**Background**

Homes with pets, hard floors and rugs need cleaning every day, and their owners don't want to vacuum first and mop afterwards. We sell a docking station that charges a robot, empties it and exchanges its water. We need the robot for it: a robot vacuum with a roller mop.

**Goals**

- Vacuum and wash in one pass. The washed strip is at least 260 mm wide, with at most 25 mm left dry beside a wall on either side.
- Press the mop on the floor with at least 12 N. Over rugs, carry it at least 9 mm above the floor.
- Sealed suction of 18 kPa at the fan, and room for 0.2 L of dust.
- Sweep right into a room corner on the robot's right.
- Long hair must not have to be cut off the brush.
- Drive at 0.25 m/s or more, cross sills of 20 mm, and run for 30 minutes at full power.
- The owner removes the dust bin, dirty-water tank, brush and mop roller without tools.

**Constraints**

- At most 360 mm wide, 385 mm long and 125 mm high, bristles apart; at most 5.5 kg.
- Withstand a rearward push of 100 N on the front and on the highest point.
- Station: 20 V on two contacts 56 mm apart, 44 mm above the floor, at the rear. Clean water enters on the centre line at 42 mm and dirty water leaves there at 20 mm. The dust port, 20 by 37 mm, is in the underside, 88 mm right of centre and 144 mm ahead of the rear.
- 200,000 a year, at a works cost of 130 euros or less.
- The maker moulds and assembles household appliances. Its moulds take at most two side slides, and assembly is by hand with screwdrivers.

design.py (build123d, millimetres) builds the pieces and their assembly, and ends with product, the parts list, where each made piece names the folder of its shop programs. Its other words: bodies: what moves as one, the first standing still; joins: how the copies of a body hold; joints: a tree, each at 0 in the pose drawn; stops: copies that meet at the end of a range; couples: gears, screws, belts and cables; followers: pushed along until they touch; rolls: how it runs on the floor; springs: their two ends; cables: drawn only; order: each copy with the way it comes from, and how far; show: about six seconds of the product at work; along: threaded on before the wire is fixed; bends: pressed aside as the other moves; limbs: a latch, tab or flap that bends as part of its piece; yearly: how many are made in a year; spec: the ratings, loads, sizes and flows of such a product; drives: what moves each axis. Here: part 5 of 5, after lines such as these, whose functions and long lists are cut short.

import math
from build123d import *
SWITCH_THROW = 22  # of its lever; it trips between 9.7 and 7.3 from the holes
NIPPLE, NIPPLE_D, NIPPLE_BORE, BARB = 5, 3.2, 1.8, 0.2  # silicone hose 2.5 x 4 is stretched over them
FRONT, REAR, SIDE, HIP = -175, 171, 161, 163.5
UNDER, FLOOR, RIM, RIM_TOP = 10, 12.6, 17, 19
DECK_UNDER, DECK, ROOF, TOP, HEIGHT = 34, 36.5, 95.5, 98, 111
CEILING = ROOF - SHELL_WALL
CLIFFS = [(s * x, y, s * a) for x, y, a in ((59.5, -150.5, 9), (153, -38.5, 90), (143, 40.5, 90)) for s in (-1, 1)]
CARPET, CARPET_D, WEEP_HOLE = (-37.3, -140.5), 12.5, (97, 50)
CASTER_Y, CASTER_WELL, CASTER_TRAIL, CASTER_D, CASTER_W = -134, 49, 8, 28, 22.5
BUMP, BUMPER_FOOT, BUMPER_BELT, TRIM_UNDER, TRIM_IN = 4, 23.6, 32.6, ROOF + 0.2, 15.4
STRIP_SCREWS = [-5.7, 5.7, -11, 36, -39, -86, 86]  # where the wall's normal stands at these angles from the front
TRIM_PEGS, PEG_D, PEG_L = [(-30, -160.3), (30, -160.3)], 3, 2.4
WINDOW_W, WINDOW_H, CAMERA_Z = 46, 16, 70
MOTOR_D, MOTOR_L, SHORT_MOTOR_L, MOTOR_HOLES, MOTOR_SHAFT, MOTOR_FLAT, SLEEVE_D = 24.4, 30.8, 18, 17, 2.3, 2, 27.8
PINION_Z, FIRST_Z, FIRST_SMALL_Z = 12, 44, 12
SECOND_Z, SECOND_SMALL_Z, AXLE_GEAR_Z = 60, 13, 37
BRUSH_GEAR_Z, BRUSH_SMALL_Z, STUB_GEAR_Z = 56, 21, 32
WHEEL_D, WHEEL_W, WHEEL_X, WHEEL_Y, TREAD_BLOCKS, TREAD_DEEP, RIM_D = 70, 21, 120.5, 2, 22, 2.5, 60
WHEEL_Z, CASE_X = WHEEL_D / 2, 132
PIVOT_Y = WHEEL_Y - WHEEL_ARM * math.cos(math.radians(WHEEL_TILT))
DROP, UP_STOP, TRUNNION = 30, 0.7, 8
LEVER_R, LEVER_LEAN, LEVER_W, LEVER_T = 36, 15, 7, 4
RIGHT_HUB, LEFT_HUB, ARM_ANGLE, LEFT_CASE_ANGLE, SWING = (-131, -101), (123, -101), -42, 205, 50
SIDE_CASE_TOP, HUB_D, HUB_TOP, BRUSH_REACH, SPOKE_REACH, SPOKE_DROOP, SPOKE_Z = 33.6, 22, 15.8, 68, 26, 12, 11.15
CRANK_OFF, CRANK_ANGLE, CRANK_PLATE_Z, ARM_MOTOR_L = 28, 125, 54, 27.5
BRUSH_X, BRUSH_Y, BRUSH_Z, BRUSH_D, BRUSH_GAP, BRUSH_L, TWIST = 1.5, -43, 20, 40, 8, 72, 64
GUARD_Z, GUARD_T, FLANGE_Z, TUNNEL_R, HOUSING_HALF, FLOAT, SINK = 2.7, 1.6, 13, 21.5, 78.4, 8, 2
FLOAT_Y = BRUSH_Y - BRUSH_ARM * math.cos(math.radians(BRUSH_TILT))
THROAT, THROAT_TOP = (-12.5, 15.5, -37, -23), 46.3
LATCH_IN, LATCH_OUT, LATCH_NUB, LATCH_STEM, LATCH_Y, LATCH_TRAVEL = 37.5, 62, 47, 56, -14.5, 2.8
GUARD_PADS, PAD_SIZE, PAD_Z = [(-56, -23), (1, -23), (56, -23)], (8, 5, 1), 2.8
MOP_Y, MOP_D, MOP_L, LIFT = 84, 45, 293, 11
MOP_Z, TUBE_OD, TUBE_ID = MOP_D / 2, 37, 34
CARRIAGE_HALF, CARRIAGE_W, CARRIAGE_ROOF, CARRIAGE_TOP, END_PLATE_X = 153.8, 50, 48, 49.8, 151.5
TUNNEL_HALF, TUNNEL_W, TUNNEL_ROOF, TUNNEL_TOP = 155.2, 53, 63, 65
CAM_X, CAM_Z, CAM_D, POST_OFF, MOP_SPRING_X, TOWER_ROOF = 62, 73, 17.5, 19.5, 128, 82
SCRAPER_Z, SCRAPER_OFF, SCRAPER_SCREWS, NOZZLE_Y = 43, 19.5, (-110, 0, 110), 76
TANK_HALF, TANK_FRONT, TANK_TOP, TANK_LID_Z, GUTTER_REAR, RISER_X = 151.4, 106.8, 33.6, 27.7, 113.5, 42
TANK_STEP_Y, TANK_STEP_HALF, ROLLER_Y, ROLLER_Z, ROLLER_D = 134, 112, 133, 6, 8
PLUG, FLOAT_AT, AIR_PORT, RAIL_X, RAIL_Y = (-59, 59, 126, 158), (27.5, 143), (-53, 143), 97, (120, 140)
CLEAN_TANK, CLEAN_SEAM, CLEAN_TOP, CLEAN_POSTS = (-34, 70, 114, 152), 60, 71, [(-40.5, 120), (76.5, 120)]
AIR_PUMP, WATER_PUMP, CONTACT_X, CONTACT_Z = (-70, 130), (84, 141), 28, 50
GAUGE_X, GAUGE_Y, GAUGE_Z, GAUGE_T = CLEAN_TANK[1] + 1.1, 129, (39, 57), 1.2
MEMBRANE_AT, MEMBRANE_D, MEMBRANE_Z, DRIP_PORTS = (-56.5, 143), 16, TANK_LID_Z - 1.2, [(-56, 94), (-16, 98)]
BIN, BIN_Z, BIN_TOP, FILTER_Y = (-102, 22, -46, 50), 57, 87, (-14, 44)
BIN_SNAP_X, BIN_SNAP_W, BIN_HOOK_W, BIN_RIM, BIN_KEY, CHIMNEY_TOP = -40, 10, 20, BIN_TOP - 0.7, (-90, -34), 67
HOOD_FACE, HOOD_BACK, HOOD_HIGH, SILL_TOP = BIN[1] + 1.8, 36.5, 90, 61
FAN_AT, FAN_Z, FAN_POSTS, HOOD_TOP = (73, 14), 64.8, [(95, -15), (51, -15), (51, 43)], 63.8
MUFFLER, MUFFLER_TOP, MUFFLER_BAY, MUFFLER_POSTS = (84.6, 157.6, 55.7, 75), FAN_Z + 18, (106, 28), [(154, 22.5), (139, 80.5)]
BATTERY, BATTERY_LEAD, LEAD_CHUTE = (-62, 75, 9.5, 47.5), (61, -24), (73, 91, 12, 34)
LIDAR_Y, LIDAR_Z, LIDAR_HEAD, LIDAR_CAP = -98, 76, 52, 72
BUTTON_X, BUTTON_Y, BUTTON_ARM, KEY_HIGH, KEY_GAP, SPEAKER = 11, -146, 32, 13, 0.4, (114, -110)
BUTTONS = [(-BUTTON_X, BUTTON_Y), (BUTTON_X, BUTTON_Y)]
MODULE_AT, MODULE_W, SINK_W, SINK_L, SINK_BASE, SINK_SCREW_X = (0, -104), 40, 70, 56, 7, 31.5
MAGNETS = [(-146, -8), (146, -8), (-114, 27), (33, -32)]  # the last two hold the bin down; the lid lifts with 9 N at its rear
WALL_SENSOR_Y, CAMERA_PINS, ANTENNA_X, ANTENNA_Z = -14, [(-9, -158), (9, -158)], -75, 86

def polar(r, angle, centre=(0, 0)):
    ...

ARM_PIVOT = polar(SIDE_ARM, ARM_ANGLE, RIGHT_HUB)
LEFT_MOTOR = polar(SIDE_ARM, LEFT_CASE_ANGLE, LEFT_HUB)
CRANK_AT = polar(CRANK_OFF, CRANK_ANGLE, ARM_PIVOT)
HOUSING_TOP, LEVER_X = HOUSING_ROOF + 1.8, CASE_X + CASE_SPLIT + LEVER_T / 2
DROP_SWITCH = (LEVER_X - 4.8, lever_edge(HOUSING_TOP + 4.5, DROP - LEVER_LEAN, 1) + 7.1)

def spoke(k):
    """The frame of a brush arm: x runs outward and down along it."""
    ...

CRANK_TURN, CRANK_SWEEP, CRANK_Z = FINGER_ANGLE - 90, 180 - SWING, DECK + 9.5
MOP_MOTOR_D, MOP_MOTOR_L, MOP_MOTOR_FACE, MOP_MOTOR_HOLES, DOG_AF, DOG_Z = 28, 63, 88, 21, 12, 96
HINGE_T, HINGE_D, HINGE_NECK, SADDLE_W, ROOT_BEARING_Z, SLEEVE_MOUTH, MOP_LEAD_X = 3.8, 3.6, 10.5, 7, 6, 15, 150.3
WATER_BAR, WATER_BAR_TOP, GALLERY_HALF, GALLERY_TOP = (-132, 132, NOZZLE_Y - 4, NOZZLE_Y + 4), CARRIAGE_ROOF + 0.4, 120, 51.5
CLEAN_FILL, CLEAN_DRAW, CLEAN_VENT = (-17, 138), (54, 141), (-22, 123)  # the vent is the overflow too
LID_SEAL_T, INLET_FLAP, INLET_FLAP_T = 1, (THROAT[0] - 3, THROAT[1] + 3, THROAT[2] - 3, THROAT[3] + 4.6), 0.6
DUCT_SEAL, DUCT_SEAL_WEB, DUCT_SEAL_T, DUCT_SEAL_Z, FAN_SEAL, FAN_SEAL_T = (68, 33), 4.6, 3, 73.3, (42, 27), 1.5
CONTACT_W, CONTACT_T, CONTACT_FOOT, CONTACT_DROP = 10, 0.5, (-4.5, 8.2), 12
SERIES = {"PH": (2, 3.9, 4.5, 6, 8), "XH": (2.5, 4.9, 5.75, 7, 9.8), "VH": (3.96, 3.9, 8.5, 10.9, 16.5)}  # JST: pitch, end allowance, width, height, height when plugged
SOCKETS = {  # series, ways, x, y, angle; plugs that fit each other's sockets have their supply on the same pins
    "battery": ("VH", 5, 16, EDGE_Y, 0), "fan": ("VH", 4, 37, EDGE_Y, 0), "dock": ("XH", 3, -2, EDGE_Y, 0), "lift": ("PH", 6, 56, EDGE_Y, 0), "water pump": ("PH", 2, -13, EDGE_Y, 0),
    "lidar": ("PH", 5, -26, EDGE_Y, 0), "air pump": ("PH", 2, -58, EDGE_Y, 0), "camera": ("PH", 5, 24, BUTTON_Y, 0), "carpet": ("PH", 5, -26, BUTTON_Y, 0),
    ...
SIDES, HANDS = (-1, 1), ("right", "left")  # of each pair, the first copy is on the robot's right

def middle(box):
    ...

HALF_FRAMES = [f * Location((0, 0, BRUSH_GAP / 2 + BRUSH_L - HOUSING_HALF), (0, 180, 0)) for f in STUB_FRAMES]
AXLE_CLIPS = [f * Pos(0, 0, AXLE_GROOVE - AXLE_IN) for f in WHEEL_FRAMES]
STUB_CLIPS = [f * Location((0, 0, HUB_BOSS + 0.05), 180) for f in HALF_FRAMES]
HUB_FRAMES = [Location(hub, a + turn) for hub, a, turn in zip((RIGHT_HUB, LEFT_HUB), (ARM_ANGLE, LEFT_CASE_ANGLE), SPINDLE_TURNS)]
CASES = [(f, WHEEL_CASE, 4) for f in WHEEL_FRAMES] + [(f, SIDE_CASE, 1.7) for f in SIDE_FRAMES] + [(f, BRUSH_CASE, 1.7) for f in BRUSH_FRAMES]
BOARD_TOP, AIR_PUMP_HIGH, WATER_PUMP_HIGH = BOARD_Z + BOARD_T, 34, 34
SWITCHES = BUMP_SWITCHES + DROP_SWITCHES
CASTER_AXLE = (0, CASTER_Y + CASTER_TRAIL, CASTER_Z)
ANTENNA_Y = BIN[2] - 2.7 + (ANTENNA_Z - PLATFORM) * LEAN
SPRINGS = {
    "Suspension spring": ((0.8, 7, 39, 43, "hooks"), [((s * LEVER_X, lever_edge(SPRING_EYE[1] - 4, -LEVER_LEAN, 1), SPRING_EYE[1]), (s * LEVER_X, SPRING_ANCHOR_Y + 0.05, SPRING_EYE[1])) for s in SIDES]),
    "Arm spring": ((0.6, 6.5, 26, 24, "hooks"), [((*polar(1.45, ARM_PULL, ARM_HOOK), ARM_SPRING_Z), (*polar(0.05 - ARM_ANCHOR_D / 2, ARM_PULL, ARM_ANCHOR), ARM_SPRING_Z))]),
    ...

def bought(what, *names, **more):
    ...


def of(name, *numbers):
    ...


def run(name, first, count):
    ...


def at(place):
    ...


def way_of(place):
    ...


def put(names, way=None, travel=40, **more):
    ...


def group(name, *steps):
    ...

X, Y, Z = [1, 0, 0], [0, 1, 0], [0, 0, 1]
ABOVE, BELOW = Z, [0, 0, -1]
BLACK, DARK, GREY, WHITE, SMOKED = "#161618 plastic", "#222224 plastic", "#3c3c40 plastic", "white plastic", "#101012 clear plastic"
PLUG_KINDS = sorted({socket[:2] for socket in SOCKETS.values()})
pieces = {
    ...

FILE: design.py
    **bought("Linux module 5 V 3 W, 40 x 40, with Wi-Fi, antenna socket and audio amplifier", "Compute module", material="FR4", finish="nickel", grams=10),
    **bought("tact switch 6 x 6 x 13, 1.6 N", "Key switch", "Key plunger", material="plastic", finish=BLACK, grams=0.15),
    **bought("self-adhesive acrylic thermal pad 30 x 30 x 1.2", "Thermal pad", material="rubber", finish="grey rubber", grams=2.5),
    **{f"Plug {series}{ways}": {"bought": f"JST {series} header and plug, {ways} ways", "material": "nylon", "finish": WHITE, "grams": round(0.04 * ways * SERIES[series][0] ** 2, 1)} for series, ways in PLUG_KINDS},
    **bought("nylon bristle tuft", "Tuft", material="nylon", finish=BLACK, grams=0.2, flexible=True),
    **bought("right-hand spiral bristle strip", "Left bristle base", material="nylon", finish="#e03a2e plastic", grams=0.6),
    **bought("right-hand spiral bristle strip", "Left bristles", material="nylon", finish=BLACK, grams=0.5),
    **bought("left-hand spiral bristle strip", "Right bristle base", material="nylon", finish="#e03a2e plastic", grams=0.6),
    **bought("left-hand spiral bristle strip", "Right bristles", material="nylon", finish=BLACK, grams=0.5),
    **bought("polyester microfibre pile, 4 high, on a woven strip", "Mop pile", material="felt", finish="#b4b6ba felt", grams=45),
}

bodies, joins, joints, couples, drives, order = {"frame": []}, [], [], [], [], [put("Chassis-1")]
stops, followers, springs, limbs = [], [], [], []


def joint(name, on, place, axis, members, kind="hinge", **more):
    """A joint, and the body of the same name that it moves."""
    bodies[name] = members
    joints.append({"name": name, "type": kind, "on": on, "moves": name, "at": list(place), "axis": axis, **more})


def drive(name, fixed, moving, rated, peak, rpm):
    drives.append({"joint": name, "by": [fixed, moving], "rated": rated, "peak": peak, "speed": 6 * rpm, "brake": False})


def spring(name, k, first, second):
    a, b = SPRINGS[name][1][k]
    springs.append({"copy": f"{name}-{k + 1}", "from": [first, list(a)], "to": [second, list(b)]})


def gear_train(name, on, n, axis, motor, case, cover, output, gears, teeth, pin, screws, before=()):
    """Gear case n: its gears from the motor on, with the tooth counts of each mesh. Gives the copies that stand still in it, and its steps."""
    place, shape, _ = CASES[n]
    way = [round(v, 6) for v in place.z_axis.direction]
    can, shaft, pinion, pins = f"{motor}-{n % 2 + 1}", f"{motor} shaft-{n % 2 + 1}", f"Pinion-{n + 1}", run("Gear pin", pin, len(gears))
    names = [f"{name} rotor", *(f"{name} gear {k + 1}" for k in range(len(gears))), name]
    wheels = [pinion, *gears, output]
    for k, (x, _) in enumerate(shape["lobes"][:0:-1]):
        joint(names[k], on, at(place * Pos(x, 0, 7)), axis, [wheels[k]] + [shaft] * (k == 0))
        couples.append({"follows": names[k], "drive": names[k + 1], "ratio": -teeth[k][1] / teeth[k][0], "between": wheels[k:k + 2]})
    joins.extend([[pinion, shaft, "glue"], *([p, case, "press"] for p in pins)])
    fixing, closing = run("Motor screw", 2 * n + 1, 2), run("Case screw", screws, len(shape["ears"]))
    steps = [put(pins, way, 20), put([can, shaft], [-v for v in way], 45), put(fixing, way, 20), put(pinion, way, 20), *before]
    steps += [put(g, way, 25) for g in gears + [output] * (not before)] + [put(cover, way, 20), put(closing, way, 20)]
    return [case, cover, can, *pins, *fixing, *closing], steps


def bearing(name, k):
    return [f"{name} inner-{k}", f"{name} outer-{k}"]


def switch(k, name, pusher):
    place = SWITCHES[k - 1]
    joint(name, "frame", at(place * Pos(-5.4, 5.3, 2.9)), [round(-v) for v in place.z_axis.direction], [f"Switch lever-{k}"], range=[0, SWITCH_THROW])
    followers.append({"joint": name, "between": [f"Switch lever-{k}", pusher], "toward": -1})
    return [put([f"Switch-{k}", f"Switch lever-{k}"], ABOVE, 15), put(f"Switch screw-{k}", ABOVE, 20)]


# ---------------------------------------------------------------- bumper
STRIP_FIXING = run("Strip screw", 1, len(STRIP_SCREWS))
joint("bumper", "frame", (0, FRONT, DECK), Y, ["Bumper-1", "Bumper trim-1", "Bumper strip-1", "Camera window-1", *STRIP_FIXING], "slide", range=[0, BUMP])
stops += [{"joint": "bumper", "at": end, "between": ["Bumper strip-1", "Chassis-1"]} for end in (0, BUMP)]
joins += [["Bumper trim-1", "Bumper-1", "glue"], ["Camera window-1", "Bumper-1", "glue"]]
for k, hand in enumerate(HANDS):
    spring("Bumper spring", k, "bumper", "frame")
    order += switch(k + 1, f"{hand} bumper switch", "Bumper-1")
BUMPER_STEPS = [group("bumper", put("Bumper-1"), put("Camera window-1", [0, -1, 0], 10), put("Bumper trim-1", ABOVE, 10)), put("@bumper", path=[[0, 0, PEG_L - 0.1], [0, -120, 0]]),
                put("Bumper strip-1", BELOW), put(STRIP_FIXING, BELOW), put(run("Bumper spring", 1, 2), BELOW, 20)]

# ---------------------------------------------------------------- caster
joint("caster", "frame", (0, CASTER_Y, DECK), Z, ["Caster fork-1", "Caster stem-1", "Caster clip-1", "Caster axle-1"])
joint("caster wheel", "caster", CASTER_AXLE, X, ["Caster wheel-1"])
joins += [["Caster stem-1", "Caster fork-1", "press"], ["Caster axle-1", "Caster fork-1", "snap"]]
order += [group("caster", put("Caster fork-1"), put("Caster stem-1", BELOW), group("caster roll", put("Caster wheel-1"), put("Caster axle-1", X)), put("@caster roll", BELOW)),
          put("@caster", BELOW, 50), put("Caster clip-1", [-1, 0, 0], 10)]

# ---------------------------------------------------------------- side brushes, and the right one's arm
joint("brush arm", "frame", (*ARM_PIVOT, DECK), Z, ["Arm lever-1", "Mount screw-1"], range=[0, SWING])
joint("arm crank", "frame", (*CRANK_AT, DECK + 12), BELOW, ["Arm crank-1", "Arm motor shaft-1"], range=[0, CRANK_SWEEP])
stops += [{"joint": "arm crank", "at": end, "between": ["Arm crank-1", "Chassis-1"]} for end in (0, CRANK_SWEEP)]
followers.append({"joint": "brush arm", "between": ["Arm lever-1", "Arm crank-1"], "toward": 1})
spring("Arm spring", 0, "brush arm", "frame")
drive("arm crank", "Arm motor-1", "Arm motor shaft-1", 0.15, 0.22, 30)  # the peak is at the bridge's limit of 0.15 A
joins.append(["Arm crank-1", "Arm motor shaft-1", "press"])
SIDE_BRUSH_STEPS = []
for k, (hand, hub, on, cap) in enumerate(zip(HANDS, (RIGHT_HUB, LEFT_HUB), ("brush arm", "frame"), ("Red cap-1", "Grey cap-1"))):
    n, name, tufts = k + 1, f"{hand} side brush", run("Tuft", 3 * k + 1, 3)
    joint(name, on, (*hub, HUB_TOP), Z, [f"Spindle gear-{n}", f"Side hub-{n}", f"Hub screw-{n}", cap, *tufts])
    fixed, steps = gear_train(name, on, 2 + k, Z, "Side motor", f"Side case-{n}", f"Side cover-{n}", f"Spindle gear-{n}", run("First gear", 3 + 2 * k, 2), [(PINION_Z, FIRST_Z)] + [(FIRST_SMALL_Z, FIRST_Z)] * 2, 5 + 2 * k, 9 + 4 * k)
    bodies[on] += fixed
    drive(name, f"Side motor-{n}", f"Side motor shaft-{n}", 0.05, 0.14, 180)  # the peak is at the bridge's limit of 0.33 A
    joins += [[cap, f"Side hub-{n}", "press"], *([t, f"Side hub-{n}", "overmould"] for t in tufts)]
    order += [group(f"{hand} side drive", put(f"Side case-{n}"), *steps), put(f"@{hand} side drive", BELOW, 50)]
    # The tufts lie in the hub's mould
    SIDE_BRUSH_STEPS += [group(name, put(f"Side hub-{n}"), *(put(t, way_of(HUB_FRAMES[k] * spoke(j)), 12) for j, t in enumerate(tufts))), put(f"@{name}", BELOW, 20), put(f"Hub screw-{n}", BELOW, 20), put(cap, BELOW, 10)]
order += [put("Arm lever-1", ABOVE), put(run("Mount screw", 1, 3), ABOVE, 20), put("Arm spring-1", ABOVE, 20),
          group("arm actuator", put("Crank plate-1"), put(["Arm motor-1", "Arm motor shaft-1"], ABOVE, 15), put(run("Arm motor screw", 1, 2), BELOW, 15), put("Arm crank-1", BELOW, 15)),
          put("@arm actuator", ABOVE), put(run("Plate screw", 1, 2), ABOVE, 20)]

# ---------------------------------------------------------------- drive wheels
for k, (hand, s) in enumerate(zip(HANDS, SIDES)):
    n, name, arm, out, inward = k + 1, f"{hand} wheel", f"{hand} suspension", [s, 0, 0], [-s, 0, 0]
    case, cover, housing, axle, hub = f"Wheel case-{n}", f"{hand.title()} wheel cover-1", f"{hand.title()} wheel housing-1", f"Axle-{n}", f"Wheel hub-{n}"
    races = [bearing("Wheel bearing", 2 * k + j) for j in (1, 2)]
    joint(arm, "frame", (s * CASE_X, PIVOT_Y, DECK), X, [outer for _, outer in races], range=[-DROP, UP_STOP], lifted=True)
    joint(name, arm, (s * WHEEL_X, WHEEL_Y, WHEEL_Z), X, [f"Tyre-{n}", hub, axle, f"Axle screw-{n}", f"Axle clip-{n}", f"Axle gear-{n}", *(inner for inner, _ in races)])
    fixed, steps = gear_train(name, arm, k, X, "Wheel motor", case, cover, f"Axle gear-{n}", [f"First gear-{n}", f"Second gear-{n}"], [(PINION_Z, FIRST_Z), (FIRST_SMALL_Z, SECOND_Z), (SECOND_SMALL_Z, AXLE_GEAR_Z)], 1 + 2 * k, 1 + 4 * k,
                              [group(f"{hand} axle", put(axle), put(races[1], out, 20)), put(f"@{hand} axle", out), put(races[0], inward, 20),
                               put(f"Axle gear-{n}", out, 20), put(f"Axle clip-{n}", path=[[-6 * v for v in way_of(AXLE_CLIPS[k])], [20 * s, 0, 0]])])
    bodies[arm] += fixed
    drive(name, f"Wheel motor-{n}", f"Wheel motor shaft-{n}", 0.2, 0.7, 82)
    spring("Suspension spring", k, arm, "frame")  # 12.6 N, 8.4 N at the wheel, which leaves the mop its load; with the mop lifted the arm rests on its stop
    stops += [{"joint": arm, "at": end, "between": [cover, housing]} for end in (-DROP, UP_STOP)]
    joins += [[f"Axle gear-{n}", axle, "press"], [hub, axle, "press"], [f"Tyre-{n}", hub, "overmould"], *([outer, case, "press"] for _, outer in races), *([inner, axle, "press"] for inner, _ in races)]
    # The tyre is injected round its hub
    order += [group(f"{hand} wheel module", put(case), *steps, group(name, put(hub), put(f"Tyre-{n}", in_place="poured")), put(f"@{name}", inward, 30), put(f"Axle screw-{n}", inward, 15)), put(f"@{hand} wheel module", ABOVE, 90),
              put(housing, path=[[0, -0.4, 2.6], [0, *polar(25, 90 + LEVER_LEAN)], [0, 0, 40]]), put(run("Housing screw", 1 + 4 * k, 4), ABOVE, 20),
              *switch(3 + k, f"{hand} drop switch", cover), put(f"Suspension spring-{n}", ABOVE, 20)]

# ---------------------------------------------------------------- main brush
# The housing rides on the floor on its brushes, and can follow it down as well as up.
FELT_PADS = run("Guard pad", 1, len(GUARD_PADS))
joint("brush float", "frame", (BRUSH_X, FLOAT_Y, DECK), X, ["Brush housing-1", "Guard-1", "Guard lip-1", *FELT_PADS], range=[-SINK, FLOAT], lifted=True, holds_by="load")
stops += [{"joint": "brush float", "at": -SINK, "between": ["Brush housing-1", "Bottom cover-1"]}]
joins += [[n, "Guard-1", "glue"] for n in ("Guard lip-1", *FELT_PADS)]
module, BRUSH_STEPS = [put("Brush housing-1")], []
for k, (hand, s) in enumerate(zip(HANDS, SIDES)):
    n, name, out, inward = k + 1, f"{hand} brush", [s, 0, 0], [-s, 0, 0]
    case, cover, stub, core, sleeve = f"Brush case-{n}", f"Brush cover-{n}", f"Stub-{n}", f"Brush core-{n}", f"{hand.title()} brush sleeve-1"
    races = [bearing("Stub bearing", 2 * k + j) for j in (1, 2)]
    strips = [[f"{hand.title()} bristle base-{j}", f"{hand.title()} bristles-{j}"] for j in (1, 2)]
    joint(name, "brush float", (BRUSH_X + s * 40, BRUSH_Y, BRUSH_Z), X, [core, sleeve, stub, f"Stub clip-{n}", f"Stub gear-{n}", f"Brush hub-{n}", f"Felt washer-{n}", *strips[0], *strips[1], *(inner for inner, _ in races)])
    fixed, steps = gear_train(name, "brush float", 4 + k, X, "Brush motor", case, cover, f"Stub gear-{n}", [f"Brush gear-{n}"], [(PINION_Z, BRUSH_GEAR_Z), (BRUSH_SMALL_Z, STUB_GEAR_Z)], 9 + k, 17 + 3 * k, [put(races[0], out, 20), put(stub, out, 30)])
    steps[-2:-2] = [put(f"Stub gear-{n}", out, 20), put(races[1], out, 20)]
    bodies["brush float"] += fixed + [outer for _, outer in races]
    drive(name, f"Brush motor-{n}", f"Brush motor shaft-{n}", 0.048, 0.15, 1200)  # the peak is at the bridge's limit of 2.2 A
    joins += [[case, "Brush housing-1", "weld"], [f"Stub gear-{n}", stub, "press"], [f"Brush hub-{n}", stub, "press"], [core, f"Brush hub-{n}", "snap"], [sleeve, core, "glue"], [races[0][1], case, "press"], [races[1][1], cover, "press"]]
    # Each row of bristles comes tufted in its base
    joins += [[inner, stub, "glue"] for inner, _ in races] + [[base, sleeve, "glue"] for base, _ in strips] + [[row, base, "weld"] for base, row in strips]
    module += [put(case, out, 10), *steps, put(f"Felt washer-{n}", inward, 15), put(f"Brush hub-{n}", inward, 15), put(f"Stub clip-{n}", path=[[-5.5 * v for v in way_of(STUB_CLIPS[k])], [-10 * s, 0, 0]])]
    ways = [way_of(HALF_FRAMES[k] * Rot(0, 0, a + s * 90)) for a in (0, 180)]
    BRUSH_STEPS += [group(name, put(core), put(sleeve, inward, 80), *(put(part, way, 15) for strip, way in zip(strips, ways) for part in strip)), put(f"@{name}", path=[[-s * 7.2, 0, 0], [0, 0, -50]])]
    latch = f"{hand} latch"
    joint(latch, "brush float", (s * LATCH_STEM, LATCH_Y, FLANGE_Z), inward, [f"Latch-{n}"], "slide", range=[0, LATCH_TRAVEL])
    stops += [{"joint": latch, "at": 0, "between": [f"Latch-{n}", "Guard-1"]}, {"joint": latch, "at": LATCH_TRAVEL, "between": [f"Latch-{n}", "Brush housing-1"]}]
    spring("Latch spring", k, "brush float", latch)
order += [group("brush module", *module), put("@brush module", ABOVE, 70), put("Bellows-1", ABOVE, 30), put("Cradle-1", ABOVE, 70), put(run("Cradle screw", 1, 4), ABOVE, 30)]
BRUSH_STEPS += [group("guard", put("Guard-1"), put(["Guard lip-1", *FELT_PADS], BELOW, 10), *(put(f"Latch-{k + 1}", path=[[-s * 5.2, 0, 0], [0, 0, -20]]) for k, s in enumerate(SIDES)), put(run("Latch spring", 1, 2), BELOW, 10)),
                put("@guard", turn={"at": [0, -70.3, 13.9], "axis": X, "angle": -15}, path=[[0, 1.05, 0], [0, 0, -30]])]

# ---------------------------------------------------------------- mop and its lift
joint("mop lift", "frame", (0, MOP_Y, CARRIAGE_TOP), Z, ["Mop carriage-1", "Water bar-1", "Motor sleeve-1", "Sleeve plug-1", "Mop motor-1", "Shaft seal-1", "Idler block-1", "Mop bearing inner-1", *run("Mop motor screw", 1, 2),
      "Sleeve cap-1", "Hinge plate-1", "Root bearing inner-1", *run("Hinge saddle", 1, 2), *run("Saddle screw", 1, 2),
      *run("Scraper", 1, 2), *run("Scraper screw", 1, 6), *run("Yoke", 1, 2), *run("Yoke screw", 1, 4)], "slide", range=[0, LIFT])
joint("mop", "mop lift", (0, MOP_Y, MOP_Z), X, ["Mop tube-1", "Mop pile-1", "Drive web-1", "End plug-1", "Drive dog-1", "Mop motor shaft-1", "Mop bearing outer-1", "Root bearing outer-1", "Bearing cup-1"])
joint("lift cams", "frame", (0, MOP_Y, CAM_Z), X, ["Camshaft-1", "Lift cam-1", "Lift cam-2", "Lift motor shaft-1"], range=[0, 180])
followers.append({"joint": "mop lift", "between": ["Yoke-1", "Lift cam-1"], "toward": -1})
for k in (0, 1):
    spring("Mop spring", k, "mop lift", "frame")
drive("mop", "Mop motor-1", "Mop motor shaft-1", 0.35, 0.6, 180)  # the peak is at the bridge's limit of 2.2 A
drive("lift cams", "Lift motor-1", "Lift motor shaft-1", 0.25, 0.5, 12)
joins += [["Water bar-1", "Mop carriage-1", "weld"], ["Idler block-1", "Mop carriage-1", "snap"], ["Shaft seal-1", "Motor sleeve-1", "press"], ["Sleeve plug-1", "Sleeve cap-1", "press"], ["Drive dog-1", "Mop motor shaft-1", "press"],
          *(["Sleeve cap-1", n, "weld"] for n in ("Motor sleeve-1", "Hinge plate-1")),
          ["Root bearing inner-1", "Hinge plate-1", "press"], ["Bearing cup-1", "Root bearing outer-1", "press"], ["Bearing cup-1", "Mop tube-1", "press"],
          *([n, "Mop tube-1", "glue"] for n in ("Drive web-1", "End plug-1", "Mop pile-1")), ["Mop bearing outer-1", "End plug-1", "press"], ["Mop bearing inner-1", "Idler block-1", "press"],
          ["Lift cam-1", "Camshaft-1", "press"], ["Lift cam-2", "Camshaft-1", "press"], ["Lift cam-2", "Lift motor shaft-1", "press"]]
RIGHTWARD = [-1, 0, 0]
# To change the roller, pinch the idler block's arms, swing the roller down by 7 degrees and slide it off the motor, which stays on its hinge.
order += [group("mop drive", put("Motor sleeve-1"), put(["Mop motor-1", "Mop motor shaft-1"], X, 100), put(run("Mop motor screw", 1, 2), RIGHTWARD, 20), put("Shaft seal-1", RIGHTWARD, 20), put("Drive dog-1", RIGHTWARD, 15),
                group("mop hinge", put("Hinge plate-1"), group("root bearing", put("Bearing cup-1"), put(bearing("Root bearing", 1), RIGHTWARD, 10)), put("@root bearing", RIGHTWARD, 20), put("Sleeve cap-1", RIGHTWARD, 15), put("Sleeve plug-1", RIGHTWARD, 10)), put("@mop hinge", X, 20),
                *(put(f"Hinge saddle-{k + 1}", [0, s, 0], 15) for k, s in enumerate(SIDES)),
                group("roller", put("Mop tube-1"), put("Drive web-1", X, 100), put("End plug-1", RIGHTWARD, 15), put("Mop pile-1", in_place="wound"), put(bearing("Mop bearing", 1), RIGHTWARD, 15), put("Idler block-1", RIGHTWARD, 15)), put("@roller", RIGHTWARD, 110)),
          group("mop module", put("Mop carriage-1"), put("Water bar-1", BELOW), put(run("Scraper", 1, 2), BELOW), put(run("Scraper screw", 1, 6), BELOW), put("@mop drive", BELOW, 60), put(run("Saddle screw", 1, 2), ABOVE, 15)),
          put(run("Mop spring", 1, 2), BELOW, 70), put("@mop module", BELOW, 90),
          group("lift", put("Camshaft-1"), put("Lift cam-1", RIGHTWARD, 15), put("Lift cam-2", X, 15), put(["Lift motor-1", "Lift motor shaft-1"], X, 15)), put("@lift", ABOVE),
          put(run("Yoke", 1, 3), ABOVE, 20), put(run("Yoke screw", 1, 6), ABOVE, 20)]

# ---------------------------------------------------------------- water, air and electrics
joint("fan", "frame", (*FAN_AT, FAN_Z + 12), Z, ["Impeller-1"])
joint("lidar", "frame", (0, LIDAR_Y, TOP), Z, ["Lidar head-1"])
joint("rear roller", "frame", (0, ROLLER_Y, ROLLER_Z), X, ["Rear roller-1"])
joint("float", "frame", (*FLOAT_AT, UNDER + 6), Z, ["Float-1"], "slide", range=[0, TANK_LID_Z + 1.8 - UNDER - 9.3], holds_by="load")
for k, (hand, s) in enumerate(zip(HANDS, SIDES)):
    limbs.append({"name": f"{hand} button", "of": f"Button-{k + 1}", "box": [[-10, -6, BOARD_TOP], [BUTTON_ARM - 4, 6, TOP + 1]], "at": [s * (BUTTON_X + BUTTON_ARM - 4), BUTTON_Y, CEILING - 0.75], "axis": [0, -s, 0], "range": [0, 1.48]})
    joint(f"{hand} key", "frame", (*BUTTONS[k], BOARD_TOP + 3), BELOW, [f"Key plunger-{k + 1}"], "slide", range=[0, 0.35])
    followers.append({"joint": f"{hand} key", "between": [f"Key plunger-{k + 1}", f"{hand} button"], "toward": -1})
limbs.append({"name": "inlet flap", "of": "Inlet flap-1", "box": [[INLET_FLAP[0] - 1, INLET_FLAP[2] - 1, -1], [INLET_FLAP[1] + 1, THROAT[3] + 1.5, 2]], "at": [0, THROAT[3] + 1.5, CHIMNEY_TOP + INLET_FLAP_T], "axis": RIGHTWARD, "range": [0, 60]})
drive("fan", "Fan-1", "Impeller-1", 0.01, 0.02, 50000)
drive("lidar", "Lidar-1", "Lidar head-1", 0.005, 0.015, 300)
PLUGS = [n for kind in PLUG_KINDS for n in run("Plug %s%d" % kind, 1, sum(socket[:2] == kind for socket in SOCKETS.values()))]
SHELL_MAGNETS, LID_MAGNETS = (run("Magnet", first, len(MAGNETS)) for first in (1, 1 + len(MAGNETS)))
ON_BOARD = ["Compute module-1", *run("Key switch", 1, 2), *PLUGS]
joins += [["Clean lid-1", "Clean tank-1", "weld"], ["Tank lid-1", "Dirty tank-1", "weld"], ["Tank plug-1", "Tank lid-1", "press"], ["Drain valve-1", "Dirty tank-1", "glue"], ["Roller pin-1", "Dirty tank-1", "snap"], ["Tank lid-1", "Chassis-1", "snap"],
          ["Camera-1", "Chassis-1", "press"], *([f"{pump} sleeve-1", other, "press"] for pump in ("Air pump", "Water pump") for other in (f"{pump}-1", "Chassis-1")), *([n, "Chassis-1", "glue"] for n in ("Wall sensor-1", "Level sensor-1", "Refill valve-1")),
          ["Duct seal-1", "Fan duct-1", "glue"], ["Fan seal-1", "Fan duct-1", "glue"], ["Dust flap-1", "Bin-1", "glue"], ["Bellows-1", "Cradle-1", "glue"], ["Bin lid-1", "Bin-1", "snap"],
          *([n, "Cradle-1", "glue"] for n in run("Bin seal", 1, 2)), ["Fan duct-1", "Cradle-1", "glue"],  # the duct is screwed down on a bead of sealant
          *([m, "Top shell-1", "glue"] for m in SHELL_MAGNETS), *([m, "Lid-1", "glue"] for m in LID_MAGNETS), *([*pair, "magnet"] for pair in zip(LID_MAGNETS, SHELL_MAGNETS)),
          ["Muffler lid-1", "Muffler-1", "weld"], ["Muffler foam-1", "Muffler lid-1", "glue"], ["Vent seal-1", "Muffler-1", "glue"], ["Muffler-1", "Fan-1", "glue"],  # a bead of sealant closes the fan's outlet
          ["Filter seal-1", "Filter-1", "glue"], ["Lid seal-1", "Bin lid-1", "glue"], ["Inlet flap-1", "Bin-1", "glue"], ["Vent membrane-1", "Tank lid-1", "glue"], ["Water gauge-1", "Chassis-1", "glue"], ["Antenna-1", "Cradle-1", "glue"],
          ["Thermal pad-1", "Compute module-1", "glue"], ["Top panel-1", "Top shell-1", "glue"], ["Speaker-1", "Top shell-1", "glue"], *([n, "Top shell-1", "glue"] for n in run("Button", 1, 2)), *([n, "Main board-1", "solder"] for n in ON_BOARD)]
order += [put("Level sensor-1", ABOVE), put("Water gauge-1", RIGHTWARD, 10), group("clean tank", put("Clean tank-1"), put("Clean lid-1", ABOVE, 20)), put("@clean tank", ABOVE, 60), put(run("Tank screw", 1, 2), ABOVE),
          put(["Air pump sleeve-1", "Water pump sleeve-1"], ABOVE, 60), put(["Air pump-1", "Water pump-1", "Refill valve-1", "Wall sensor-1", "Camera-1", *run("Charging contact", 1, 2)], ABOVE, 60), put(run("Contact screw", 1, 2), ABOVE),
          put(run("Bin seal", 1, 2), ABOVE, 60), group("duct", put("Fan duct-1"), put("Duct seal-1", RIGHTWARD, 10), put("Fan seal-1", ABOVE, 10)), put("@duct", ABOVE, 50), put(run("Fan screw", 1, 2), ABOVE),
          put(["Fan-1", "Impeller-1"], ABOVE), put(run("Fan screw", 3, 3), ABOVE), put("Antenna-1", [0, -1, 0], 10),
          group("muffler", put("Muffler lid-1"), put("Muffler foam-1", BELOW, 10), put("Muffler-1", BELOW, 25), put("Vent seal-1", X, 10)), put("@muffler", ABOVE), put(run("Muffler screw", 1, 2), ABOVE),
          group("board", put("Main board-1"), put(ON_BOARD + run("Key plunger", 1, 2), ABOVE, 10), put("Thermal pad-1", ABOVE, 10), put("Heat sink-1", ABOVE, 20), put(run("Sink screw", 1, 2), BELOW, 15)),
          put("@board", ABOVE), put(run("Board screw", 1, 4), ABOVE, 20)]

# ---------------------------------------------------------------- shell, covers and what the user takes out
order += [group("top", put("Top shell-1"), put(SHELL_MAGNETS, ABOVE, 15), put("Top panel-1", ABOVE, 10), put("Lidar cap-1", ABOVE, 20), put(run("Cap screw", 1, 3), BELOW), put(["Lidar-1", "Lidar head-1"], BELOW, 70), put(run("Lidar screw", 1, 4), BELOW), put(["Speaker-1", *run("Button", 1, 2)], BELOW)),
          put(["Carpet sensor-1", *run("Cliff sensor", 1, 6)], BELOW, 50), put("@top", ABOVE, 80), put(run("Shell screw", 1, 4), BELOW, 70),
          *BUMPER_STEPS, put("Battery-1", BELOW, 50), put("Bottom cover-1", BELOW), put(run("Cover screw", 1, 8), BELOW, 20),
          *BRUSH_STEPS, *SIDE_BRUSH_STEPS,
          group("dirty tank", put("Dirty tank-1"), put("Drain valve-1", path=[[0, -4, 0], [0, 0, 30]]), put("Float-1", ABOVE, 30), group("tank lid", put("Tank lid-1"), put("Vent membrane-1", BELOW, 10)), put("@tank lid", ABOVE, 30), put("Tank plug-1", ABOVE, 15), group("rear roller", put("Rear roller-1"), put("Roller pin-1", X, 20)), put("@rear roller", BELOW, 15)), put("@dirty tank", Y, 70),
          group("bin", put("Bin-1"), put("Dust flap-1", BELOW, 10), put("Inlet flap-1", ABOVE, 30), group("filter", put("Filter-1"), put("Filter seal-1", X, 10)), put("@filter", ABOVE),
                group("bin lid", put("Bin lid-1"), put("Lid seal-1", BELOW, 10)), put("@bin lid", ABOVE, 15)), put("@bin", ABOVE, 50),
          group("lid", put("Lid-1"), put(LID_MAGNETS, BELOW, 10)), put("@lid", ABOVE, 20)]

# ---------------------------------------------------------------- harness and hoses
# Rails: VPACK, 14.4 V, 9 A running and 15 A at the most, from the battery through fuse F1 (15 A). Its cores are 2 mm2 in FEP, each on two contacts of the plug.
# VBAT comes from VPACK through the main switch, a MOSFET. The left key or the dock turns it on, the controller holds it on, and off nothing draws from the pack.
# DOCK, 20 V, from the contacts through fuse F2. A MAX1873 feeds VBAT from it with 1.5 A up to 16.8 V by itself, and the pack through the main switch or its body diode, so that a flat pack recovers; the controller can only stop it.
# +5V, 3 A, from a step-down converter, for the compute module, lidar, camera and carpet sensor. +3V3, 0.8 A, from a regulator, for the controller, encoders and sensors.
# The 12 V motors and pumps are pulsed down from VBAT. Each cable leaves the plug of its name, and encoders share their motors' plugs.
# A DRV8870 bridge drives each of: right and left wheel, right and left brush, mop, lift (limit 2.2 A), right and left side brush (0.33 A), arm (0.15 A).
# The controller reads the currents of wheels, brushes, side brushes and mop, and stops or reverses one that jams.
# A MOSFET (5 A) with a flyback diode and a 0.5 A resettable fuse drives each of: air pump, water pump. The fan has its own driver: VBAT, a speed input and a speed output.
# Inputs of the controller: drop switches (wheel plugs), bumper switches, front cliff sensors, carpet sensor; side and rear cliff sensors and the wall sensor (sensors plugs).
# The compute module has the lidar (serial), the camera (USB), the speaker, the antenna, and the level sensor and water gauge (left sensors plug).
# There are no brakes: the controller halts the drives on any of its inputs, and a long press of the left key cuts VBAT.
cables = []
LOW_LANE, MIDDLE_LANE, HIGH_LANE = 78, 84.5, 87.5

def cable(d, finish, corners, body="frame", carried=0, cores=1, radius=None):
    """Straight runs between the corners, with bends of three diameters' radius if none is given; the last points are carried by body.
    Two cores are feed and return, a third is a sheathed signal lead; together they fill the diameter d. A cable not split into cores is a sheathed multi-core one."""
    corners = [Vector(c) for c in corners]
    ways = [(b - a).normalized() for a, b in zip(corners, corners[1:])]
    side = ways[0].cross(ways[1]).normalized() if cores > 1 else Vector()
    points = [(corners[0], ways[0], side)]
    for corner, before, after in zip(corners[1:], ways, ways[1:]):
        bend = before.get_angle(after)
        reach = (radius or 3 * d) * math.tan(math.radians(bend) / 2)
        entry = corner - before * reach
        points += [(entry, before, side)] * ((entry - points[-1][0]).dot(before) > 0.5)
        side = side.rotate(Axis((0, 0, 0), before.cross(after)), bend) if bend > 0.1 else side
        points += [(corner + after * reach, after, side)]
    points = points[:len(points) - ((corners[-1] - points[-1][0]).dot(ways[-1]) < 0.5)] + [(corners[-1], ways[-1], side)]
    core = round(d * (1, 0.5, 0.45)[cores - 1], 1)
    for n in range(cores):
        line = [(p + out.rotate(Axis((0, 0, 0), way), n * 360 / cores) * (d - core) / 2, way) for p, way, out in points]
        through = [[body if k >= len(line) - carried else "frame", [round(v, 2) for v in p], [round(v, 3) for v in way]] for k, (p, way) in enumerate(line)]
        cables.append({"d": core, "finish": (finish, "black rubber", "grey rubber")[n], "through": through})


def lead(socket, d, z, over, *down_to, way=0, colour="black", **more):
    """From its plug (way: how far along it) up to level z, over the spots in plan, and on to the points given."""
    series, _, x, y, angle = SOCKETS[socket]
    start = polar(way, angle, (x, y))
    cable(d, f"{colour} rubber", [(*start, BOARD_TOP + SERIES[series][4]), *((*spot, z) for spot in (start, *over)), *down_to], **more)


def hose(start, z, over, end, **more):
    """A silicone hose 2.5 x 4; it is listed with the cables"""
    cable(4, "white rubber", [start, *((*spot[:2], z) for spot in (start, *over, end)), end], **more)


for k, (hand, s) in enumerate(zip(HANDS, SIDES)):
    front, side, rear = (CLIFFS[2 * j + k][:2] for j in range(3))
    lead(f"{hand} wheel", 3, LOW_LANE, [(s * 99, -55)], (s * 99, -55, 57), (s * 97.5, -53, DECK + 10.3), way=3, colour="red", body=f"{hand} suspension", carried=1, cores=3)
    lead(f"{hand} wheel", 2, LOW_LANE - 3, [(s * 137, DROP_SWITCH[1] + 4)], (s * 137, DROP_SWITCH[1] + 4, HOUSING_TOP + 3.5), way=-6, colour="yellow", cores=2)
    lead(f"{hand} brush", 2.6, LOW_LANE, [(s * 100, -101)], (s * 100, -101, 50), (s * 74, -101, 50), (s * 58, -109, 50), (s * 18, -109, 46), (s * 18, FLOAT_Y, DECK), (BRUSH_X + s * (HOUSING_HALF - MOTOR_L - 1.2), FLOAT_Y, DECK), colour="red", body="brush float", carried=1, cores=2)
    lead(f"{hand} sensors", 2.4, MIDDLE_LANE, [side], (*side, DECK + 3), way=4 * s, colour="grey")
    lead(f"{hand} sensors", 2.4, LOW_LANE + 2.5, [(s * 114, -49), (s * 114, 12), (s * 137.3, 12)], (s * 137.3, 12, 62), (s * 137.3, 26, 62), (*rear, 62), (*rear, DECK + 3), colour="grey")
    lead(f"{hand} front cliff", 2.4, LOW_LANE - 2, [(s * 66, -154.5)], (s * 66, -154.5, 49), (front[0] + 2 * s, front[1], DECK + 3), colour="grey")
    lead(f"{hand} bumper", 1.8, LOW_LANE + 2, [(s * 73.8, -151)], (s * 73.8, -151, DECK + 3.5), colour="yellow", cores=2)
    lead("dock", 2, MIDDLE_LANE, [(8, -51.5 - k * 2.1), (30 + k, -51.5 - k * 2.1), (38.5 + 2.2 * k, -36), (38.5 + 2.2 * k, 135)], *[(26, 163, 76)] * (s < 0), (s * (CONTACT_X + 4), 163, 76), (s * (CONTACT_X + 4), 163, CONTACT_Z + CONTACT_T), way=1.2 * s, colour=("black", "red")[k])
# The battery's lead hangs in a loop beside the pack, and reaches 35 out of the well: the pack is plugged in outside.
lead("battery", 5, HIGH_LANE + 2, [BATTERY_LEAD], (*BATTERY_LEAD, 42), (86, -4, 42), (86, 16, 42), (86, 16, 17), (86, 30, 17), (86, 30, 42), (BATTERY[1], 30, 42), colour="red", cores=3, radius=7)
lead("fan", 3, HIGH_LANE - 1, [polar(20, 243, FAN_AT)], colour="blue", cores=3)
# The lidar's and the speaker's leads have service loops: they are plugged in with the top shell standing beside the chassis.
lead("lidar", 3, HIGH_LANE + 1, [(-72, -61), (-72, -134), (-52, -134), (-52, LIDAR_Y), (-31, LIDAR_Y)])
lead("speaker", 2, MIDDLE_LANE - 2, [(66, -120), (66, -143), (96, -138), (134, -104), (118, -88), (SPEAKER[0] - 11, -97), (SPEAKER[0] - 11, SPEAKER[1])], (SPEAKER[0] - 11, SPEAKER[1], CEILING - 2.8), colour="yellow", cores=2)
lead("camera", 3, MIDDLE_LANE + 2, [(6, -157)], (6, -157, CAMERA_Z + 6))
lead("carpet", 2.4, LOW_LANE - 2, [(-16.5, -157)], (-16.5, -157, 48), (*CARPET, 48), (*CARPET, DECK + 3), colour="grey")
lead("right side brush", 2.4, LOW_LANE - 2, [ARM_PIVOT], (*ARM_PIVOT, SIDE_CASE_TOP + SHORT_MOTOR_L + 1.2), colour="red", body="brush arm", carried=1, cores=2)
lead("left side brush", 2.4, LOW_LANE - 2, [(102, -124)], (102, -124, 53.2), (*polar(9, LEFT_CASE_ANGLE + 90, LEFT_MOTOR), 53.2), colour="red", cores=2)
lead("arm", 3, CRANK_PLATE_Z + ARM_MOTOR_L, [(CRANK_AT[0] + 6, CRANK_AT[1])], colour="blue", cores=3)
cable(1.1, "grey rubber", [(-15, MODULE_AT[1] + MODULE_W / 2, BOARD_TOP + 0.7), (-15, -80, BOARD_TOP + 3.3), (-15, -74, BOARD_TOP + 3.3), (-15, -74, 72), (-38, -52, ANTENNA_Z), (ANTENNA_X + 20, ANTENNA_Y - 0.7, ANTENNA_Z)])
lead("right sensors", 2.4, HIGH_LANE - 1, [(-110, -52), (-154.5, WALL_SENSOR_Y - 6)], (-154.5, WALL_SENSOR_Y - 6, DECK + 10), way=4, colour="grey")
lead("left sensors", 2.4, MIDDLE_LANE, [(48, -30), (48, 50)], (48, 100, LOW_LANE + 2), (FLOAT_AT[0], 154.5, LOW_LANE + 2), (FLOAT_AT[0], 154.5, DECK + 1.1), way=-4, colour="grey")
lead("left sensors", 2, MIDDLE_LANE, [(51, -30), (51, 50)], (51, 100, LOW_LANE + 2), (GAUGE_X + 0.1, GAUGE_Y, LOW_LANE + 2), (GAUGE_X + 0.1, GAUGE_Y, GAUGE_Z[1]), way=-7, colour="grey")
lead("air pump", 2.4, LOW_LANE, [(-70, -52), (-119, -52), (-119, 60), (-95, AIR_PUMP[1])], (-95, AIR_PUMP[1], 54), (AIR_PUMP[0] - 12.5, AIR_PUMP[1], 54), colour="blue", cores=2)
lead("water pump", 2.4, MIDDLE_LANE - 3, [(0, -54), (32, -54), (44, -36)], (44, -14, MIDDLE_LANE), (44, 117, MIDDLE_LANE), (WATER_PUMP[0], 117, MIDDLE_LANE), (WATER_PUMP[0], 117, 54), (WATER_PUMP[0], WATER_PUMP[1] - 9, 54), colour="blue", cores=2)
lead("lift", 3, HIGH_LANE, [(119, -30), (119, 30), (116, MOP_Y - 3.5)], (116, MOP_Y - 3.5, CAM_Z + 0.9), colour="blue", cores=3)
# The mop's lead is round and sheathed. Its loop takes up the lift, and it enters the motor's plate on the hinge's axis.
lead("mop", 3, HIGH_LANE, [(125, -60), (125, 30), (125, 106), (MOP_LEAD_X, 106), (MOP_LEAD_X, MOP_Y)], (MOP_LEAD_X, MOP_Y, MOP_Z), (END_PLATE_X - MOP_MOTOR_FACE + MOP_MOTOR_L, MOP_Y, MOP_Z), colour="red", body="mop lift", carried=3)
hose((0, REAR - 12.4, DECK + 17), HIGH_LANE + 1, [], (*CLEAN_FILL, CLEAN_TOP + NIPPLE))
hose((*CLEAN_DRAW, CLEAN_TOP + NIPPLE), HIGH_LANE + 1, [], (WATER_PUMP[0] - 4.5, WATER_PUMP[1], DECK + WATER_PUMP_HIGH + NIPPLE))
hose((WATER_PUMP[0] + 4.5, WATER_PUMP[1], DECK + WATER_PUMP_HIGH + NIPPLE), HIGH_LANE, [(70, 121), (14, 121)], (0, NOZZLE_Y, CARRIAGE_TOP + 8), body="mop lift", carried=1)
hose((AIR_PUMP[0] - 4.5, AIR_PUMP[1], DECK + AIR_PUMP_HIGH + NIPPLE), HIGH_LANE, [], (*AIR_PORT, DECK + 8.5))
hose((AIR_PUMP[0] + 4.5, AIR_PUMP[1], DECK + AIR_PUMP_HIGH + NIPPLE), HIGH_LANE, [], (*DRIP_PORTS[0], TUNNEL_TOP + NIPPLE))
hose((*CLEAN_VENT, CLEAN_TOP + NIPPLE), HIGH_LANE + 0.5, [], (*DRIP_PORTS[1], TUNNEL_TOP + NIPPLE))
cable(4, "white rubber", [(*CLEAN_DRAW, CLEAN_TOP - 7), (*CLEAN_DRAW, DECK + 4)])

product = {
    "name": "Robot vacuum with roller mop",
    "yearly": 200000,
    "pieces": pieces, "bodies": bodies, "joins": joins, "joints": joints, "stops": stops, "couples": couples, "followers": followers, "springs": springs, "drives": drives, "order": order,
    "cables": cables, "limbs": limbs,
    "bends": [["Bellows-1", "Brush housing-1"], *([tuft, f"{part}-{n}"] for n, tuft in enumerate(of("Tuft", 2, 6), 1) for part in ("Tyre", "Wheel hub"))],
    "rolls": {"along": [0, -1, 0], "wheels": [["right wheel", "Tyre-1"], ["left wheel", "Tyre-2"], ["caster wheel", "Caster wheel-1"]]},
    "show": [
        {"move": {"roll": 250, "right side brush": 720, "left side brush": -720, "right brush": 1440, "left brush": 1440, "mop": 720, "lidar": 1080, "fan": 3600}, "seconds": 2.5, "steady": True},
        {"move": {"arm crank": CRANK_SWEEP, "bumper": BUMP, "right side brush": 1440, "left side brush": -1440, "mop": 1080, "lidar": 1800}, "seconds": 1.5},
        {"move": {"arm crank": 0, "bumper": 0, "lift cams": 180, "roll": 120, "right brush": 2160, "left brush": 2160, "lidar": 2520}, "seconds": 1.5},
        {"move": {"lift cams": 0, "roll": 0, "brush float": FLOAT / 2, "lidar": 2880}, "seconds": 1},
    ],
    "spec": {
        "size": [None, REAR - FRONT, HEIGHT], "grams": 4800, "volts": 14.4, "watts": 95,
        "loads": [{"on": "Bumper-1", "newtons": 100, "way": Y}, {"on": "Lidar cap-1", "newtons": 100, "way": Y}],
        "flows": [
            {"of": "air", "in": [*middle(THROAT), BRUSH_Z + TUNNEL_R], "out": [-25, middle(THROAT)[1], BIN_TOP - 8], "open": {"inlet flap": 60}, "bore": 10},  # brush to bin
            {"of": "air", "in": [HOOD_FACE + 6, FAN_AT[1], DUCT_SEAL_Z], "out": [*FAN_AT, FAN_Z + 1], "bore": 6},  # filter to fan
            {"of": "air", "in": [FAN_AT[0] + 21, MUFFLER[2] - 3, FAN_Z + 9], "out": [MUFFLER[1] - 2, MUFFLER_BAY[1] + 12, FAN_Z + 8], "bore": 12},  # fan to vents
            {"of": "water", "in": [0, NOZZLE_Y, CARRIAGE_TOP + 7], "out": [14, NOZZLE_Y, WATER_BAR_TOP - 2.4], "bore": 1},  # dosing hose to the roller
            {"of": "water", "in": [RISER_X, GUTTER_REAR - 2, UNDER + 4], "out": [0, 150, UNDER + 6], "bore": 2},  # gutter to the dirty tank
        ],
    },
}
